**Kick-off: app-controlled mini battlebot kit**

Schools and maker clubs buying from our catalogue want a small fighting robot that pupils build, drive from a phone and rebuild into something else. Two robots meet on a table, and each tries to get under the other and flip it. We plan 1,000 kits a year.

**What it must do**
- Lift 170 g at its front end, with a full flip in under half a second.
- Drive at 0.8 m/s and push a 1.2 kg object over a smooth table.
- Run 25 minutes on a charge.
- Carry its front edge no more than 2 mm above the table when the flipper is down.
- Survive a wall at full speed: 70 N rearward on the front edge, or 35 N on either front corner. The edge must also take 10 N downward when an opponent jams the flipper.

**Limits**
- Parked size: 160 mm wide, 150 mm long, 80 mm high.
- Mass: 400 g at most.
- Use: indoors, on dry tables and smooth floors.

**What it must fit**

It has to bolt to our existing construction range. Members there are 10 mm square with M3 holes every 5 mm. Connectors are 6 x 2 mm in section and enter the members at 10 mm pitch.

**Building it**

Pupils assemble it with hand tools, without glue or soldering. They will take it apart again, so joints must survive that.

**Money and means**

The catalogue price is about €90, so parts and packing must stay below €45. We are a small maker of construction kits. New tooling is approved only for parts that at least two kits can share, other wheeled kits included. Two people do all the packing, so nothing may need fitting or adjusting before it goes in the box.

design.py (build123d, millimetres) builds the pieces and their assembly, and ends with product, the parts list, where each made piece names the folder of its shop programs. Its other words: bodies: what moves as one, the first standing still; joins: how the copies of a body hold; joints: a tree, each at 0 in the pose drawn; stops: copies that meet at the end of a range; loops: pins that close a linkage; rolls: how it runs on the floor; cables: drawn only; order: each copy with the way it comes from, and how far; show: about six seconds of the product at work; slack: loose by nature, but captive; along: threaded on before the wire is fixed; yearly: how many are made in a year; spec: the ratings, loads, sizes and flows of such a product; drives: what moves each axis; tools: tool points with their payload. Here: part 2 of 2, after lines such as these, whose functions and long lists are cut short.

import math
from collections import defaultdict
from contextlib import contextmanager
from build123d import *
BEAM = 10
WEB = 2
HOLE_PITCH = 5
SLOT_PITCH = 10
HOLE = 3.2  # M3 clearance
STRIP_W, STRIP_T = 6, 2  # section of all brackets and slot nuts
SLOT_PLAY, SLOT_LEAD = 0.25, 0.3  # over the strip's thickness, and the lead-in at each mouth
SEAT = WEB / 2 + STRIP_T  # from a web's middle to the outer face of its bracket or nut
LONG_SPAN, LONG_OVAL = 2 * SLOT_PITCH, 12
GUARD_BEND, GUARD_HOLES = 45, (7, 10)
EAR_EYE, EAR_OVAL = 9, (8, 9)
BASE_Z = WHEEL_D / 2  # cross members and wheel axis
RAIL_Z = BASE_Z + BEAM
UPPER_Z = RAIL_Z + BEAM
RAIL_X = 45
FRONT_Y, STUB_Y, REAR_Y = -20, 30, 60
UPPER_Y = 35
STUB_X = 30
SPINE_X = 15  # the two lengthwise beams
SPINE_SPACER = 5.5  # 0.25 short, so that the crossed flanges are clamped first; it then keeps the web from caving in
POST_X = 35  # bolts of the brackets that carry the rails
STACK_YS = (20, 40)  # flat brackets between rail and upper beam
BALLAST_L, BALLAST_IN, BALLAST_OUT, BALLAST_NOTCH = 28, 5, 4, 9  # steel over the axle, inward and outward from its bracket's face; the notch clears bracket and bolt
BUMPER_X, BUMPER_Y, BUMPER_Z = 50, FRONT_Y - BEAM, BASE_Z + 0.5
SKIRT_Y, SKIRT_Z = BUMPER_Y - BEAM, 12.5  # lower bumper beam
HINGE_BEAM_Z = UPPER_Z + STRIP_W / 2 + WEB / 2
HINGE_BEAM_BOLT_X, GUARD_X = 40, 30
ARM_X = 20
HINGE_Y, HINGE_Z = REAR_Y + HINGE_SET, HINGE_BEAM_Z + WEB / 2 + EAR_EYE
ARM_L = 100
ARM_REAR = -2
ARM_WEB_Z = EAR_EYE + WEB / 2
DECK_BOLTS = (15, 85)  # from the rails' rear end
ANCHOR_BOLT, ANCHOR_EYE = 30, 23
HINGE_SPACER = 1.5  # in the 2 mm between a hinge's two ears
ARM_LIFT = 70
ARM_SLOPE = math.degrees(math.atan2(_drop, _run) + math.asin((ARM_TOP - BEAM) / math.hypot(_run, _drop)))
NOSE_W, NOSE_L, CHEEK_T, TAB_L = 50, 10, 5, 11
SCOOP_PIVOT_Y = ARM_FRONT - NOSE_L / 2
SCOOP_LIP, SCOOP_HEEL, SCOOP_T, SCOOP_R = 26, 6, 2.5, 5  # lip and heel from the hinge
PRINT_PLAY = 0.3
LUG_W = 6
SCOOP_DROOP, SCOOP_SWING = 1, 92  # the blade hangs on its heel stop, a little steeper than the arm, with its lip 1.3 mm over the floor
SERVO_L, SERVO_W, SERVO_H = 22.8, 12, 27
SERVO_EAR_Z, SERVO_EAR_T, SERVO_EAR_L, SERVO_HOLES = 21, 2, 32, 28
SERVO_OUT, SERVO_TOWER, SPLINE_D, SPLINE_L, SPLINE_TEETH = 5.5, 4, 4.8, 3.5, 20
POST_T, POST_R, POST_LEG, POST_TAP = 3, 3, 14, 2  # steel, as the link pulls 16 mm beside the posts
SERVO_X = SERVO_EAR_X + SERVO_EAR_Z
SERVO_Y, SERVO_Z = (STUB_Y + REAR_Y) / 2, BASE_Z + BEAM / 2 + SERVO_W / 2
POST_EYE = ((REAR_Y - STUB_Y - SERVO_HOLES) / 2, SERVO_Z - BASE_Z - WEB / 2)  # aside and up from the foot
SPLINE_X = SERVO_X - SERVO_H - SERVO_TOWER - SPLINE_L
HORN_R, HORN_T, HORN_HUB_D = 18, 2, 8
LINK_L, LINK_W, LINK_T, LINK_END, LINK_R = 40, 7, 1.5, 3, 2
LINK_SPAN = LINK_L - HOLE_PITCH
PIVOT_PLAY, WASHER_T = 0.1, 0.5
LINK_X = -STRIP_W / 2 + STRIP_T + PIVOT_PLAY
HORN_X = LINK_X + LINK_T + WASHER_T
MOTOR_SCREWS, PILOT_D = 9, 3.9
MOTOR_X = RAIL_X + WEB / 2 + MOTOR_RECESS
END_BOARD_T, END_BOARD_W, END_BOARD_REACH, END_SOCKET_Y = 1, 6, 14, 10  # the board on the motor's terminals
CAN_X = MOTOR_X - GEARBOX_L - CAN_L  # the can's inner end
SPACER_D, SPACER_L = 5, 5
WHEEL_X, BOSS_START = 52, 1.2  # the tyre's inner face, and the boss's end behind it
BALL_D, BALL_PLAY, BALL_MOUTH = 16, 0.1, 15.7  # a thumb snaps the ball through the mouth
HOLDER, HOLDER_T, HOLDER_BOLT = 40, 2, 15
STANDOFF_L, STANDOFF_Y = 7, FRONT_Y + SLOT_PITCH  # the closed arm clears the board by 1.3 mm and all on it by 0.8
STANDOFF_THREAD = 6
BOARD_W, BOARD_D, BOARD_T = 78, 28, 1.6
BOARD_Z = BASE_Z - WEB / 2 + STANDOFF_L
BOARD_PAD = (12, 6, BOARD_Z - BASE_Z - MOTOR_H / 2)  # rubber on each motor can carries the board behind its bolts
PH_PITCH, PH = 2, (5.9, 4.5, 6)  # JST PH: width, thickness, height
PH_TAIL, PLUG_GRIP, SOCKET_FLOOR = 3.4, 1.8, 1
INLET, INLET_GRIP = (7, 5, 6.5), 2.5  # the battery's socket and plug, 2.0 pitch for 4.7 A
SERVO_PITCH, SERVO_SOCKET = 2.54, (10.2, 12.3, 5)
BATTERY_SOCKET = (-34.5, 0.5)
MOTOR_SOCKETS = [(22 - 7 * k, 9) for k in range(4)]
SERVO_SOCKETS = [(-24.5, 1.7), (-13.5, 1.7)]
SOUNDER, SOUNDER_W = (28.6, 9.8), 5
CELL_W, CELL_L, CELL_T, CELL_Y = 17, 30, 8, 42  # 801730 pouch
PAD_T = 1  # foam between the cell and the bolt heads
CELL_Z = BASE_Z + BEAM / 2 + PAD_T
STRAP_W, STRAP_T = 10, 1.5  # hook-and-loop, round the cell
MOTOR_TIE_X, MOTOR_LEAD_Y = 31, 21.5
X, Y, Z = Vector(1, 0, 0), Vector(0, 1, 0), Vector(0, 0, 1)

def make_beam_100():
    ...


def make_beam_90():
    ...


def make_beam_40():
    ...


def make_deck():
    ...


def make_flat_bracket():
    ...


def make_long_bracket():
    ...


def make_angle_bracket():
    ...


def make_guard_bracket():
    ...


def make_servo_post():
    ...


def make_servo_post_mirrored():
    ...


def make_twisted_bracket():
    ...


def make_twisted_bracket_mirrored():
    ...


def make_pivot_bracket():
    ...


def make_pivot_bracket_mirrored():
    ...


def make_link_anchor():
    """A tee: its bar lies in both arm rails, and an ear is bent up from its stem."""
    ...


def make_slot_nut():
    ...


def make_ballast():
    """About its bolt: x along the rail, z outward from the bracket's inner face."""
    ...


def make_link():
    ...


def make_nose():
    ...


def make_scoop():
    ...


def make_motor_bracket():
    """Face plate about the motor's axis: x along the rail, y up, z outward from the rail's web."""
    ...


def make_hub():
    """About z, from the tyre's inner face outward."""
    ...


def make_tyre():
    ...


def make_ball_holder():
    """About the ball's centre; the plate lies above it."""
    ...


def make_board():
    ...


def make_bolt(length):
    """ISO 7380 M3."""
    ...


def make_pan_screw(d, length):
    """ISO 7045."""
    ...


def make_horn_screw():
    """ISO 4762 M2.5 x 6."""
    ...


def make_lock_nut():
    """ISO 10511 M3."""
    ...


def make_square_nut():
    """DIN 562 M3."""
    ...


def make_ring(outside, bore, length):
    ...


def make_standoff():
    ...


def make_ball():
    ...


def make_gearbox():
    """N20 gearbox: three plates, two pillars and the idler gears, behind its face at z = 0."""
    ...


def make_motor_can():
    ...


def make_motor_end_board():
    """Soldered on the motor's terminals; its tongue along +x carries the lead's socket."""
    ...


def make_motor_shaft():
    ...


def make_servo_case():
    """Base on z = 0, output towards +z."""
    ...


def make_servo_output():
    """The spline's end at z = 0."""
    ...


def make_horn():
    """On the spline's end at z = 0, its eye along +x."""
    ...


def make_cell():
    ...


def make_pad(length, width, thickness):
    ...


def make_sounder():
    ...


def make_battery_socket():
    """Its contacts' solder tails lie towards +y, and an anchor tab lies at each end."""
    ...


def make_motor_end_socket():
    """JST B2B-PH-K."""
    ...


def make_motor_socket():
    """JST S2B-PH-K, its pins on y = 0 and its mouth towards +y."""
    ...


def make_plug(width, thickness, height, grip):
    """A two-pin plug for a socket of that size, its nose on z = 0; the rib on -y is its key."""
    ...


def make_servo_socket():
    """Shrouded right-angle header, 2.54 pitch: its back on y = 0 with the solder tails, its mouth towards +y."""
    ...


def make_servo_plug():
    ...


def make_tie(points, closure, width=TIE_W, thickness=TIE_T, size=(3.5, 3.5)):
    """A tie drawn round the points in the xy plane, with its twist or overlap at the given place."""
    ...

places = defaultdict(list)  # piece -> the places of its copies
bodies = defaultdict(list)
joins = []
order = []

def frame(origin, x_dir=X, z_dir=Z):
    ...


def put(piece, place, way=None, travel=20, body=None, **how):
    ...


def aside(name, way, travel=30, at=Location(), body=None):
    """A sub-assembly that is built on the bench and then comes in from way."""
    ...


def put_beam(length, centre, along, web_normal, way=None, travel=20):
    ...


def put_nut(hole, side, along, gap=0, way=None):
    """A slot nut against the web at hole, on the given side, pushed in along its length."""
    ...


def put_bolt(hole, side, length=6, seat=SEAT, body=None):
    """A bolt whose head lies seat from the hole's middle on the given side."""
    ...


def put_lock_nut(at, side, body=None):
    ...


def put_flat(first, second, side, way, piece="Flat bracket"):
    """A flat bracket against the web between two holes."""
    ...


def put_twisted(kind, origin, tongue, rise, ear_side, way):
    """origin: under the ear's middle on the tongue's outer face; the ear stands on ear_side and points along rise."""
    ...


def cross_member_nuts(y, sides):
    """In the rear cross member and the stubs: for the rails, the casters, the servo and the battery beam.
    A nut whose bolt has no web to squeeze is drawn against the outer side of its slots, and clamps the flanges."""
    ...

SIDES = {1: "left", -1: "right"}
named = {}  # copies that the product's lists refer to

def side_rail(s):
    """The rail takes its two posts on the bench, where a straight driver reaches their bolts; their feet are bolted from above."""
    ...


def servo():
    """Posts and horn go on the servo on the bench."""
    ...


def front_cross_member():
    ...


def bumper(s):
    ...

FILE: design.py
def lengthwise_beams():
    """The left one ties its stub to the front cross member; the right one ties its stub to the rear and walls in the cell."""
    front, first, second, rear = (Vector(SPINE_X, y, BASE_Z) for y in (FRONT_Y, FRONT_Y + SLOT_PITCH, STUB_Y - LONG_SPAN, STUB_Y))
    with aside("left lengthwise beam", Z):
        put_beam(40, (front + rear) / 2, Y, Z)
        put_nut(first, -Z, -X)
        put_nut(second, Z, -X)
    put_flat(front, first, Z, -Y)
    put_bolt(front, Z)
    put_bolt(first, Z)
    put_bolt(second, -Z)
    for y in (STUB_Y, REAR_Y):
        put("Beam spacer", Pos(-SPINE_X, y, BASE_Z + SEAT + SLOT_PLAY), Z)
    named["wall"] = put_beam(40, (-SPINE_X, SERVO_Y, RAIL_Z), Y, Z, Z)
    for y in (STUB_Y, REAR_Y):
        put_bolt((-SPINE_X, y, RAIL_Z), Z, 10, WEB / 2)


def upper_beam(s):
    out, x = s * X, s * RAIL_X
    with aside(f"{SIDES[s]} upper beam", Z):
        named["upper", s] = put_beam(40, (x, UPPER_Y, UPPER_Z), Y, out)
        for y in (*STACK_YS, REAR_Y - SLOT_PITCH):
            put_nut((x, y, UPPER_Z), -out, Z)
    for y in STACK_YS:
        put_bolt((x, y, UPPER_Z), out)


def hinge_beam():
    down = Vector(0, math.cos(math.radians(GUARD_BEND)), -math.sin(math.radians(GUARD_BEND)))
    face = X.cross(down)
    corner = Vector(0, REAR_Y + GUARD_HOLES[0], HINGE_BEAM_Z + SEAT)
    guard = corner + down * GUARD_HOLES[1] - face * SEAT
    with aside("hinge beam", Y):
        put_beam(90, (0, REAR_Y, HINGE_BEAM_Z), X, Z)
        for s in SIDES:
            end, hinge, stay = (Vector(s * x, REAR_Y, HINGE_BEAM_Z) for x in (HINGE_BEAM_BOLT_X, ARM_X, GUARD_X))
            put_nut(end, Z, Y)
            put_twisted("Twisted bracket", (s * (RAIL_X + SEAT), REAR_Y, UPPER_Z), -Y, -s * X, Z, s * X)
            put_bolt(end, -Z)
            put_nut(hinge, -Z, Y)
            put_twisted("Pivot bracket", (s * ARM_X, HINGE_Y, HINGE_BEAM_Z + WEB / 2), -Y, Z, s * X, Y)
            put_bolt(hinge, Z)
            put_nut(stay, -Z, Y)
            put("Guard bracket", frame(corner + s * GUARD_X * X, Y, -Z), Y)
            put_bolt(stay, Z)
        put_beam(90, guard, X, face, down)
        for s in SIDES:
            put_nut(guard + s * GUARD_X * X, -face, down)
            put_bolt(guard + s * GUARD_X * X, face)
    for s in SIDES:
        put_bolt((s * RAIL_X, REAR_Y - SLOT_PITCH, UPPER_Z), s * X)


def electrics():
    top = BOARD_Z + BOARD_T
    with aside("control board", Z):
        board = put("Control board", Pos(0, 0, BOARD_Z))
        battery = put("Battery socket", frame((*BATTERY_SOCKET, top), -Y), Z)
        motors = [put("Motor socket", Pos(*at, top), Z) for at in MOTOR_SOCKETS]
        servos = [put("Servo socket", Pos(*at, top), Z) for at in SERVO_SOCKETS]
        sounder = put("Sounder", Pos(*SOUNDER, top), Z)
        joins.extend([part, board, "solder"] for part in (battery, *motors, *servos, sounder))
    for s in SIDES:
        put_bolt((s * POST_X, STANDOFF_Y, top), Z, seat=0)
    for socket, (x, y) in zip(motors, MOTOR_SOCKETS[:2]):
        joins.append([put("Two-pin plug", frame((x, y + 0.25 + SOCKET_FLOOR, top + PH[1] / 2), X, Y), Y, 7), socket, "press"])
    x, y = SERVO_SOCKETS[0]
    joins.append([put("Servo plug", frame((x, y + 2.8, top + SERVO_SOCKET[2] / 2), X, Y), Y, 11), servos[0], "press"])
    with aside("cell", Z):
        cell = put("Battery", Pos(CELL_X, CELL_Y, CELL_Z))
        joins.append([put("Battery pad", Pos(CELL_X, CELL_Y, CELL_Z), -Z), cell, "glue"])
    tie = put("Battery tie", frame((0, SERVO_Y, 0), X, -Y), in_place="tied")
    joins.extend([[tie, cell, "tie"], [tie, named["wall"], "tie"]])
    joins.append([put("Battery plug", frame((*BATTERY_SOCKET, top + SOCKET_FLOOR), -Y), Z, 8), battery, "press"])
    for s in SIDES:
        put("Motor tie", frame((s * MOTOR_TIE_X, MOTOR_LEAD_Y, BASE_Z), Y, X), in_place="tied")


def arm():
    hole = lambda x, run: Vector(x, ARM_REAR - run, ARM_WEB_Z)
    pivot = Vector(0, SCOOP_PIVOT_Y, 0)
    with aside("arm", Z.rotate(Axis.X, ARM_SLOPE), 70, ARM, "arm"):
        put("Link anchor", frame(ANCHOR + Z * EAR_EYE, -Y, -Z))
        low = (ARM.inverse() * Pos(HORN_EYE)).position
        put("Link", frame((ANCHOR + low) / 2 + X * LINK_X, ANCHOR - low, X), X, body="link")
        put_bolt(ANCHOR, -X, 8, STRIP_W / 2)
        put_lock_nut(ANCHOR + X * (LINK_X + LINK_T + PIVOT_PLAY), X)
        for s in SIDES:
            with aside(f"{SIDES[s]} arm rail", s * X):
                named["arm rail", s] = put_beam(ARM_L, hole(s * ARM_X, ARM_L / 2), Y, Z)
                for run in (*DECK_BOLTS, ARM_L - HOLE_PITCH):
                    put_nut(hole(s * ARM_X, run), -Z, s * X)
                put_flat(hole(s * ARM_X, DECK_BOLTS[1]), hole(s * (ARM_X - SLOT_PITCH), DECK_BOLTS[1]), Z, -s * X)
                put_bolt(hole(s * ARM_X, DECK_BOLTS[1]), Z)
                put_nut(hole(s * ARM_X, HOLE_PITCH), Z, s * X)
                put_twisted("Pivot bracket", (s * ARM_X, 0, EAR_EYE), -Y, -Z, -s * X, Y)
                put_bolt(hole(s * ARM_X, HOLE_PITCH), -Z)
            put_bolt(hole(s * ARM_X, DECK_BOLTS[0]), Z)
        with aside("nose", -Y):
            named["nose"] = put("Nose", Pos(pivot))
            named["scoop"] = put("Scoop", Pos(pivot) * Rot(SCOOP_DROOP, 0, 0), -Z, body="scoop")
            for s in SIDES:
                put_bolt(pivot, s * X, 16, NOSE_W / 2)
                put_lock_nut(pivot + s * X * (NOSE_W / 2 - CHEEK_T - LUG_W - PRINT_PLAY - PIVOT_PLAY), -s * X)
        for s in SIDES:
            put_bolt(hole(s * ARM_X, ARM_L - HOLE_PITCH), Z, 8, BEAM / 2)
        put("Deck", Pos(hole(0, ARM_L / 2) + Z * SEAT), Z)
        for at in (hole(0, ANCHOR_BOLT), *[hole(s * (ARM_X - SLOT_PITCH), run) for s in SIDES for run in DECK_BOLTS]):
            put("Square nut", frame(at + Z * WEB / 2, X, -Z), -Z, 6)
            put_bolt(at, Z, seat=BEAM / 2)
    for s in SIDES:
        at = Vector(s * ARM_X, HINGE_Y, HINGE_Z)
        put("Hinge spacer", frame(at - X * HINGE_SPACER / 2, Y, X), Y)
        put_bolt(at, s * X, 12, STRIP_W / 2)
        put_lock_nut(at - s * X * (STRIP_W / 2 + PIVOT_PLAY), -s * X)
    put("Washer", frame(HORN_EYE + X * (HORN_X - WASHER_T), Y, X), -Z, body="horn")
    put_bolt(HORN_EYE, -X, 10, PIVOT_PLAY - LINK_X, "horn")
    put_lock_nut(HORN_EYE + X * (HORN_X + HORN_T), X, "horn")


def running_gear(s):
    out, body = s * X, f"{SIDES[s]} wheel"
    centre = Vector(s * STUB_X, SERVO_Y, BALL_D / 2)
    holder = put("Ball holder", Pos(centre), -Z)
    for k in (-1, 1):
        put_bolt((centre.X + k * HOLDER_BOLT, centre.Y - k * HOLDER_BOLT, BASE_Z), -Z, seat=BEAM / 2 + HOLDER_T)
    named["ball", s] = put("Ball", Pos(centre), -Z, body=f"{SIDES[s]} ball")
    joins.append([named["ball", s], holder, "snap"])
    put("Wheel spacer", frame((s * (RAIL_X + SEAT + 0.1), 0, BASE_Z), Y, out), out, body=body)
    with aside(body, out, 20, frame((s * WHEEL_X, 0, BASE_Z), s * Y, out), body):
        hub = put("Hub", Location())
        named["tyre", s] = put("Tyre", Location(), -Z, 25)
    joins.extend([[hub, named["motor", s][2], "press"], [named["tyre", s], hub, "press"]])


# ---- The flipper's four-bar linkage: chassis, horn, link and arm
ARM = Pos(0, HINGE_Y, HINGE_Z) * Rot(ARM_SLOPE, 0, 0)
ANCHOR = Vector(0, ARM_REAR - ANCHOR_EYE, ARM_WEB_Z + SEAT - EAR_EYE)
HORN_AXIS = Vector(0, SERVO_Y + SERVO_OUT, SERVO_Z)


def anchor_at(lift):
    return (ARM * Rot(-lift, 0, 0) * Pos(ANCHOR)).position


def horn_angle(lift):
    """The horn's direction, from +y towards +z, with the arm raised by lift."""
    to = anchor_at(lift) - HORN_AXIS
    return math.degrees(math.atan2(to.Z, to.Y) + math.acos((to.length ** 2 + HORN_R ** 2 - LINK_SPAN ** 2) / (2 * to.length * HORN_R)))


HORN_EYE = HORN_AXIS + Y.rotate(Axis.X, horn_angle(0)) * HORN_R
SERVO_SWEEP = int(horn_angle(0) - horn_angle(ARM_LIFT))


def knee(lift):
    """The angle between horn and link."""
    horn = Y.rotate(Axis.X, horn_angle(lift)) * HORN_R
    return horn.get_angle(anchor_at(lift) - HORN_AXIS - horn)


LINK_SWING = math.ceil(knee(0) - knee(ARM_LIFT))
SCOOP = ARM * Pos(0, SCOOP_PIVOT_Y, 0) * Rot(SCOOP_DROOP, 0, 0)


def on_blade(run):
    return list((SCOOP * Pos(0, -run, -NOSE_L / 2 - PRINT_PLAY)).position)


# ---- Ties and the cell's strap, as drawn tight
MOTOR_TIE = [(-0.55, -0.8), (0, -1.15), (0.55, -0.8), (0.55, 0.8), (0, 1.15), (-0.55, 0.8)]
CELL_X = -SPINE_X - BEAM / 2 - CELL_W / 2
_low, _wall, _far = BASE_Z + BEAM / 2, -SPINE_X + BEAM / 2, CELL_X - CELL_W / 2
BATTERY_TIE = [(_far, _low), (_wall, _low), (_wall, _low + BEAM), (_wall - BEAM, _low + BEAM), (_far + 0.8, CELL_Z + CELL_T), (_far, CELL_Z + CELL_T - 0.8)]
_web = -RAIL_X + WEB / 2
LEAD_TIE = [(_web + x, UPPER_Z + z) for x, z in [(-2.4, 0.2), (4, 0.2), (7.5, -1.5), (8.5, 2.5), (4.3, 5.4), (0, 6.6), (-2.4, 5.4)]]

put_beam(100, (0, REAR_Y, BASE_Z), X, Z)
cross_member_nuts(REAR_Y, SIDES)
for side in SIDES:
    side_rail(side)
servo()
front_cross_member()
for side in SIDES:
    bumper(side)
lengthwise_beams()
electrics()
for side in SIDES:
    upper_beam(side)
joins.append([put("Lead tie", frame((0, STUB_Y, 0), X, -Y), in_place="tied"), named["upper", -1], "tie"])
hinge_beam()
arm()
for side in SIDES:
    running_gear(side)


def copies(name, piece):
    return [place * piece for place in places[name]]


if __name__ == "__main__":
    assembly = Compound(children=[
        *copies("Beam 100", make_beam_100()),  # Beam 100
        *copies("Beam 90", make_beam_90()),  # Beam 90
        *copies("Beam 40", make_beam_40()),  # Beam 40
        *copies("Deck", make_deck()),  # Deck
        *copies("Flat bracket", make_flat_bracket()),  # Flat bracket
        *copies("Long bracket", make_long_bracket()),  # Long bracket
        *copies("Angle bracket", make_angle_bracket()),  # Angle bracket
        *copies("Guard bracket", make_guard_bracket()),  # Guard bracket
        *copies("Servo post", make_servo_post()),  # Servo post
        *copies("Servo post mirrored", make_servo_post_mirrored()),  # Servo post mirrored
        *copies("Twisted bracket", make_twisted_bracket()),  # Twisted bracket
        *copies("Twisted bracket mirrored", make_twisted_bracket_mirrored()),  # Twisted bracket mirrored
        *copies("Pivot bracket", make_pivot_bracket()),  # Pivot bracket
        *copies("Pivot bracket mirrored", make_pivot_bracket_mirrored()),  # Pivot bracket mirrored
        *copies("Link anchor", make_link_anchor()),  # Link anchor
        *copies("Slot nut", make_slot_nut()),  # Slot nut
        *copies("Ballast", make_ballast()),  # Ballast
        *copies("Link", make_link()),  # Link
        *copies("Nose", make_nose()),  # Nose
        *copies("Scoop", make_scoop()),  # Scoop
        *copies("Motor bracket", make_motor_bracket()),  # Motor bracket
        *copies("Hub", make_hub()),  # Hub
        *copies("Tyre", make_tyre()),  # Tyre
        *copies("Ball holder", make_ball_holder()),  # Ball holder
        *copies("Control board", make_board()),  # Control board
        *copies("Bolt M3x6", make_bolt(6)),  # Bolt M3x6
        *copies("Bolt M3x8", make_bolt(8)),  # Bolt M3x8
        *copies("Bolt M3x10", make_bolt(10)),  # Bolt M3x10
        *copies("Bolt M3x12", make_bolt(12)),  # Bolt M3x12
        *copies("Bolt M3x16", make_bolt(16)),  # Bolt M3x16
        *copies("Motor screw", make_pan_screw(1.6, 3)),  # Motor screw
        *copies("Servo screw", make_pan_screw(POST_TAP, SERVO_EAR_T + POST_T)),  # Servo screw
        *copies("Horn screw", make_horn_screw()),  # Horn screw
        *copies("Lock nut", make_lock_nut()),  # Lock nut
        *copies("Square nut", make_square_nut()),  # Square nut
        *copies("Washer", make_ring(7, HOLE, WASHER_T)),  # Washer
        *copies("Hinge spacer", make_ring(6, HOLE, HINGE_SPACER)),  # Hinge spacer
        *copies("Wheel spacer", make_ring(SPACER_D, HOLE, SPACER_L)),  # Wheel spacer
        *copies("Beam spacer", make_ring(SPACER_D, HOLE, SPINE_SPACER)),  # Beam spacer
        *copies("Standoff", make_standoff()),  # Standoff
        *copies("Ball", make_ball()),  # Ball
        *copies("Motor gear head", make_gearbox()),  # Motor gear head
        *copies("Motor can", make_motor_can()),  # Motor can
        *copies("Motor shaft", make_motor_shaft()),  # Motor shaft
        *copies("Motor end board", make_motor_end_board()),  # Motor end board
        *copies("Motor end socket", make_motor_end_socket()),  # Motor end socket
        *copies("Servo case", make_servo_case()),  # Servo case
        *copies("Servo output", make_servo_output()),  # Servo output
        *copies("Servo horn", make_horn()),  # Servo horn
        *copies("Battery", make_cell()),  # Battery
        *copies("Battery pad", make_pad(CELL_W, CELL_L, PAD_T)),  # Battery pad
        *copies("Board pad", make_pad(*BOARD_PAD)),  # Board pad
        *copies("Sounder", make_sounder()),  # Sounder
        *copies("Battery socket", make_battery_socket()),  # Battery socket
        *copies("Motor socket", make_motor_socket()),  # Motor socket
        *copies("Servo socket", make_servo_socket()),  # Servo socket
        *copies("Two-pin plug", make_plug(*PH, PLUG_GRIP)),  # Two-pin plug
        *copies("Battery plug", make_plug(*INLET, INLET_GRIP)),  # Battery plug
        *copies("Servo plug", make_servo_plug()),  # Servo plug
        *copies("Motor tie", make_tie(MOTOR_TIE, (0, -2.9))),  # Motor tie
        *copies("Battery tie", make_tie(BATTERY_TIE, (_wall - 8, _low + BEAM + STRAP_T), STRAP_W, STRAP_T, (14, 2 * STRAP_T))),  # Battery tie
        *copies("Lead tie", make_tie(LEAD_TIE, (_web, UPPER_Z + 8.6))),  # Lead tie
    ])


def made(material, finish, *names, **more):
    return {name: {"folder": name.lower().replace(" ", "_"), "material": material, "finish": finish, **more} for name in names}


def bought(name, what, material, finish, **more):
    return {name: {"bought": what, "material": material, "finish": finish, **more}}


def thread(d, pitch, start, end, male=False):
    return {"male": male, "d": d, "pitch": pitch, "from": start, "to": end}


BLACK, GREEN, WHITE = "#1d1e21 plastic", "#86dc28 plastic", "#f2f0f2 plastic"
GEARMOTOR = "N20 DC gear motor 75:1, 6 V 400 rpm 1.6 A stall, 3 mm D-shaft 18 long, with an end board and 100 nF across its brushes"
SERVO = "micro servo MG92B 22.8 x 12 x 31, metal gears, output in two ball bearings, 6 V 0.34 N m 1 A stall"
TIE = "twist tie, plastic-coated steel wire, 2.5 x 60"
pieces = {
    **made("ABS", BLACK, "Beam 100", "Beam 90", "Beam 40", "Deck", "Motor bracket"),
    **made("aluminium 5052-H32", "aluminium", "Flat bracket", "Long bracket", "Angle bracket", "Guard bracket", "Link"),
    **made("steel DC01", "zinc steel", "Twisted bracket", "Twisted bracket mirrored", "Pivot bracket", "Pivot bracket mirrored", "Link anchor"),
    **made("steel DC01", "zinc steel", "Slot nut", threads=[thread(3, 0.5, [0, 0, 0], [0, 0, STRIP_T])]),
    **made("mild steel S235", "zinc steel", "Ballast", threads=[thread(3, 0.5, [0, 0, 0], [0, 0, -BALLAST_IN])]),
    **{k: v for name, hand in (("Servo post", 1), ("Servo post mirrored", -1)) for k, v in made(
        "mild steel S235", "zinc steel", name, threads=[thread(POST_TAP, 0.4, *[[x, hand * POST_EYE[0], POST_EYE[1]] for x in (0, -POST_T)])]).items()},
    **made("PETG", GREEN, "Nose", "Scoop"),
    **made("ABS", WHITE, "Hub"),
    **made("rubber NR", "black rubber", "Tyre"),
    **made("acetal (POM)", BLACK, "Ball holder"),
    **made("FR4", WHITE, "Control board"),
    **{f"Bolt M3x{length}": {"bought": f"ISO7380 M3x{length}", "finish": "zinc steel"} for length in (6, 8, 10, 12)},
    "Bolt M3x16": {"bought": "ISO7380 M3x16", "finish": "blackened steel"},
    "Motor screw": {"bought": "ISO7045 M1.6x3"},
    "Servo screw": {"bought": "ISO7045 M2x5"},
    "Horn screw": {"bought": "ISO4762 M2.5x6"},
    "Lock nut": {"bought": "ISO10511 M3", "finish": "zinc steel"},
    "Washer": {"bought": "NYLON M3"},
    "Ball": {"bought": "BALL 16", "finish": "chrome"},
    **bought("Square nut", "square nut DIN 562 M3", "steel", "zinc steel", threads=[thread(3, 0.5, [0, 0, 0], [0, 0, 1.8])]),
    **bought("Hinge spacer", "nylon spacer 3.2 x 6 x 1.5", "PA6", WHITE),
    **bought("Wheel spacer", "nylon spacer 3.2 x 5 x 5", "PA6", BLACK),
    **bought("Beam spacer", "nylon spacer 3.2 x 5 x 5.5", "PA6", BLACK),
    **bought("Standoff", "nylon standoff M3 x 7, male-female", "PA6", BLACK,
             threads=[thread(3, 0.5, [0, 0, 0], [0, 0, -STANDOFF_THREAD], True), thread(3, 0.5, [0, 0, STANDOFF_L], [0, 0, STANDOFF_L - STANDOFF_THREAD + 0.5])]),
    **bought("Motor gear head", GEARMOTOR, "brass", "brass", grams=3, threads=[thread(1.6, 0.35, [x, 0, 0], [x, 0, -0.8]) for x in (-MOTOR_SCREWS / 2, MOTOR_SCREWS / 2)]),
    **bought("Motor can", GEARMOTOR, "steel", "zinc steel", grams=5.8),
    **bought("Motor shaft", GEARMOTOR, "steel", "steel", grams=1.2),
    **bought("Motor end board", GEARMOTOR, "FR4", BLACK, grams=0.3),
    **bought("Motor end socket", GEARMOTOR, "PA6", WHITE, grams=0.2),
    **bought("Servo case", SERVO, "ABS", BLACK, grams=13),
    **bought("Servo output", SERVO, "brass", "brass", grams=1, threads=[thread(2.5, 0.45, [0, 0, 0], [0, 0, -6.5])]),
    **bought("Servo horn", "aluminium servo horn, 20 teeth, 18 mm", "aluminium", "aluminium"),
    # The cell's thermistor works its own protection circuit, so two leads are enough.
    **bought("Battery", "lithium polymer cell 801730, 3.7 V 330 mAh 25C, with protection circuit and thermistor", "pouch cell", "#4a3a2c plastic", grams=9.3),
    **bought("Battery pad", "self-adhesive foam pad 17 x 30 x 1", "EVA foam", "black rubber"),
    **bought("Board pad", "self-adhesive rubber pad 12 x 6 x 1", "rubber EPDM", "black rubber"),
    **bought("Sounder", "magnetic buzzer 5 x 5 x 2, surface mount, 3 V", "PA6", BLACK, grams=0.1),
    **bought("Battery socket", "Micro-Lock Plus 2.0 socket, two-pin, upright, surface mount, 4.7 A", "PA6", WHITE, grams=0.3),
    **bought("Battery plug", "Micro-Lock Plus 2.0 plug, two-pin, 4.7 A", "PA6", WHITE, grams=0.2),
    **bought("Motor socket", "JST S2B-PH-K socket, 2 A", "PA6", WHITE, grams=0.2),
    **bought("Servo socket", "shrouded 3-pin header socket 2.54, right angle, surface mount, 3 A", "PA6", BLACK, grams=0.6),
    **bought("Two-pin plug", "JST PHR-2 plug, 2 A", "PA6", WHITE, grams=0.1),
    **bought("Servo plug", "3-pin servo plug 2.54, keyed, 3 A", "PA6", BLACK, grams=0.3),
    **bought("Motor tie", TIE, "steel", BLACK, grams=0.1),
    **bought("Battery tie", "hook-and-loop strap 10 x 90, hooks and loops back to back", "PA6", BLACK, grams=0.6, flexible=True),
    **bought("Lead tie", TIE, "steel", BLACK, grams=0.1, flexible=True),
}


def lead(colour, d, points):
    """A wire along the points, its corners rounded to a little over three diameters."""
    points, radius = [Vector(point) for point in points], 3.3 * d
    ways = [(b - a).normalized() for a, b in zip(points, points[1:])]
    through = [(points[0], ways[0])]
    for corner, before, after in zip(points[1:], ways, ways[1:]):
        half = math.radians(before.get_angle(after)) / 2
        apex = corner + (after - before).normalized() * radius * (1 / math.cos(half) - 1)
        tangent = radius * math.tan(half)
        through += [(corner - before * tangent, before), (apex, (before + after).normalized()), (corner + after * tangent, after)]
    through.append((points[-1], ways[-1]))
    return {"d": d, "finish": colour, "through": [["chassis", list(point), list(way)] for point, way in through]}


def strand(run, k):
    """The k-th wire beside the middle of a run of (point, step to the next wire)."""
    return [Vector(point) + Vector(step_aside) * k for point, step_aside in run]


RED, BROWN, ORANGE, DARK, LILAC, PINK = "#d2261c plastic", "#5b2f1c plastic", "#f07818 plastic", "black rubber", "#c9c2e6 plastic", "#e08cb4 plastic"
BOARD_TOP, PLUG_TOP = BOARD_Z + BOARD_T, PH[2] + PLUG_GRIP
BUNDLE_X = -RAIL_X + 6.7  # the leads lie along the right upper beam, inside its tie
PAIR, RIBBON = X * 1.55, X * 1.1
_lead_x, _lead_z = CELL_X - 1.5, CELL_Z + 3  # low on the cell's end, so that the leads have room to bend
CELL_RUN = [  # up and over the cell, then forward to the upright plug
    ((_lead_x, CELL_Y + CELL_L / 2, _lead_z - 1.5), PAIR), ((_lead_x, 63, _lead_z - 1.5), PAIR), ((_lead_x, 63, 39.2), PAIR), ((_lead_x, 52, 39.2), PAIR * 1.2),
    ((BUNDLE_X - 0.1, 35, UPPER_Z + 0.9), PAIR * 1.1), ((BUNDLE_X - 0.1, 21, UPPER_Z + 0.9), PAIR), ((BUNDLE_X - 0.1, 11, 44), (1.6, 0.5, 0)),
    ((*BATTERY_SOCKET, 44), (1.2, PH_PITCH, 0)), ((*BATTERY_SOCKET, BOARD_TOP + INLET[2] + INLET_GRIP), Y * PH_PITCH),
]
_exit, (_port_x, _port_y), _port_z = SERVO_X - 2.5, SERVO_SOCKETS[0], BOARD_TOP + SERVO_SOCKET[2] / 2
_loop_x, _loop_y, _loop_low, _loop_high = RAIL_X + 1, 68.2, 29, 36
SERVO_RUN = [  # its spare length is looped from end to end under the rear guard; then it runs forward to port A
    ((_exit, SERVO_Y + SERVO_L / 2, SERVO_Z), Z * 1.1), ((_exit, 61, SERVO_Z), (-0.6, 0, 1.1)), ((_exit, _loop_y, _loop_low), (-1.1, 1.1, 0.6)),
    *[((x, _loop_y, z), Y * 1.1) for x, z in ((_loop_x, _loop_low), (_loop_x, _loop_high), (-_loop_x, _loop_high), (-_loop_x, _loop_low))],
    ((BUNDLE_X + 0.2, _loop_y, _loop_low), (1.1, 1.1, 0)),
    ((BUNDLE_X + 0.2, 53, 38.8), RIBBON), ((BUNDLE_X + 0.2, 43, UPPER_Z + 2.8), RIBBON), ((BUNDLE_X + 0.2, 22, UPPER_Z + 2.8), (1.1, 0.3, 0)), ((-32, 12.5, 48.5), (1.3, 0.5, 0)),
    ((_port_x, 23, _port_z), X * SERVO_PITCH), ((_port_x, _port_y + 14.8, _port_z), X * SERVO_PITCH),
]


def motor_leads(s, socket):
    """From the plug on the motor's end board, back through its tie and round to the plug on the control board."""
    z, (port_x, port_y) = BOARD_TOP + PH[1] / 2, socket
    run = [((s * (CAN_X + PLUG_TOP), END_SOCKET_Y, BASE_Z), Z * PH_PITCH), ((s * 38, END_SOCKET_Y, BASE_Z), Z * 1.5), ((s * 38, MOTOR_LEAD_Y, BASE_Z), Z * 1.1),
           ((s * 27, MOTOR_LEAD_Y, BASE_Z), (s * 0.4, 0, 1.1)), ((port_x, MOTOR_LEAD_Y, z), (s * PH_PITCH, s * PH_PITCH / 2, 0.4)), ((port_x, port_y + 0.25 + PLUG_TOP, z), s * X * PH_PITCH)]
    return [lead(PINK, 1, strand(run, 0.5)), lead(LILAC, 1, strand(run, -0.5))]

# Cell rail: 3.7 V, 0.73 A on average and 4.5 A at most, with the cell sagged to 3.3 V and all three drives at their peak. The protected cell gives 8.2 A,
# its red and black pair is 22 AWG, the socket J1 bears 4.7 A, and the fuse F1 (5 A) opens only on a short. Pulling that plug is the switch and stops every drive.
# Wheel rail: 6 V, 1.06 A at most, from the step-up U2. Servo rail: 6 V, 1 A at most, from the step-up U10. Each switch then carries 2.4 A of its 4.
# The suppressor D16 holds the wheel rail near 8 V while the motors brake or the robot is pushed.
# Logic rail: 3.3 V, 60 mA, from U3.
# Left motor: bridge U4, which holds it to 0.53 A in a start, a reversal or a block; J4, pink and lilac pair. Right motor: bridge U5, J5, the same.
# Servo (1 A stall, own driver and potentiometer): switch Q2 and shunt, port J2, brown, red and orange ribbon.
# The controller U1 reads each drive's current and switches off one that is blocked for 2 s. On a lost link or a low cell it stops the bridges, Q2 and
# both step-ups, and sleeps. The cell stays strapped in and is charged through its own plug. The accelerometer U9 and the sounder (switch Q1) are on the board.
cables = [
    lead(RED, 1.5, strand(CELL_RUN, -0.5)), lead(DARK, 1.5, strand(CELL_RUN, 0.5)),
    *[lead(colour, 1, strand(SERVO_RUN, k)) for k, colour in enumerate((BROWN, RED, ORANGE), -1)],
    *motor_leads(1, MOTOR_SOCKETS[0]), *motor_leads(-1, MOTOR_SOCKETS[1]),
]

RAM = 77  # newtons, into a wall at 0.9 m/s with the ballast on

product = {
    "name": "Flipper robot",
    "yearly": 1000,
    "pieces": pieces,
    "bodies": dict(bodies),
    "joins": joins,
    "joints": [
        {"name": "servo", "type": "hinge", "on": "chassis", "moves": "horn", "at": list(HORN_AXIS + X * SPLINE_X), "axis": [-1, 0, 0], "range": [0, SERVO_SWEEP]},
        {"name": "link", "type": "hinge", "on": "horn", "moves": "link", "at": list(HORN_EYE), "axis": [-1, 0, 0], "range": [-LINK_SWING, 0]},
        {"name": "flipper", "type": "hinge", "on": "chassis", "moves": "arm", "at": [0, HINGE_Y, HINGE_Z], "axis": [-1, 0, 0], "range": [0, ARM_LIFT]},
        {"name": "scoop", "type": "hinge", "on": "arm", "moves": "scoop", "at": list(SCOOP.position), "axis": [-1, 0, 0], "range": [0, SCOOP_SWING]},
        *[{"name": f"{name} wheel", "type": "hinge", "on": "chassis", "moves": f"{name} wheel", "at": [s * MOTOR_X, 0, BASE_Z], "axis": [1, 0, 0]} for s, name in SIDES.items()],
        *[{"name": f"{name} caster", "type": "ball", "on": "chassis", "moves": f"{name} ball", "at": [s * STUB_X, SERVO_Y, BALL_D / 2], "axis": [1, 0, 0], "slack": True} for s, name in SIDES.items()],
    ],
    "loops": [{"between": ["link", "arm"], "at": list(anchor_at(0)), "axis": [1, 0, 0]}],
    "stops": [
        {"joint": "flipper", "at": 0, "between": [named["arm rail", 1], named["front"]]},
        {"joint": "scoop", "at": 0, "between": [named["scoop"], named["nose"]]},
        {"joint": "scoop", "at": SCOOP_SWING, "between": [named["scoop"], named["nose"]]},
    ],
    "drives": [
        # The servo's rating holds for the second that a throw takes; for good it bears about half as much
        {"joint": "servo", "by": named["servo"], "rated": 0.22, "peak": 0.34, "speed": 600},
        # The wheels' peak is what the bridges' 0.53 A give: 2.2 N a tyre, more than it can grip. Without them the motor would stall at 0.155 N m.
        *[{"joint": f"{name} wheel", "by": [named["motor", s][0], named["motor", s][2]], "rated": 0.04, "peak": 0.047, "speed": 2400} for s, name in SIDES.items()],
    ],
    # The skirts are the outriggers: under a full load the chassis may rock forward on to them, and the arm lifts on from there.
    "tools": [{"on": named["scoop"], "at": on_blade((SCOOP_LIP + NOSE_L / 2) / 2), "payload_kg": 0.17}],
    "rolls": {"along": [0, -1, 0], "wheels": [[f"{name} wheel", named["tyre", s]] for s, name in SIDES.items()]},
    "cables": cables,
    "order": order,
    "show": [
        {"move": {"roll": 120}, "seconds": 1.2},
        {"move": {"servo": SERVO_SWEEP}, "seconds": 0.8},
        {"move": {"scoop": 50}, "seconds": 0.4},
        {"move": {"scoop": 0}, "seconds": 0.4},
        {"move": {"servo": 0}, "seconds": 1},
        {"move": {"roll": 0}, "seconds": 1.2},
    ],
    "spec": {
        "size": [140, 130, 70], "grams": 375, "volts": 3.7, "run_hours": 0.45,
        "loads": [
            {"on": named["scoop"], "newtons": 10, "way": [0, 0, -1], "at": on_blade(SCOOP_LIP)},  # the servo stalls under an opponent
            {"on": named["scoop"], "newtons": RAM, "way": [0, 1, 0], "at": on_blade(SCOOP_LIP)},
            {"on": named["skirt", 1], "newtons": RAM / 2, "way": [0, 1, 0], "at": [BUMPER_X, SKIRT_Y - BEAM / 2, SKIRT_Z]},
        ],
    },
}
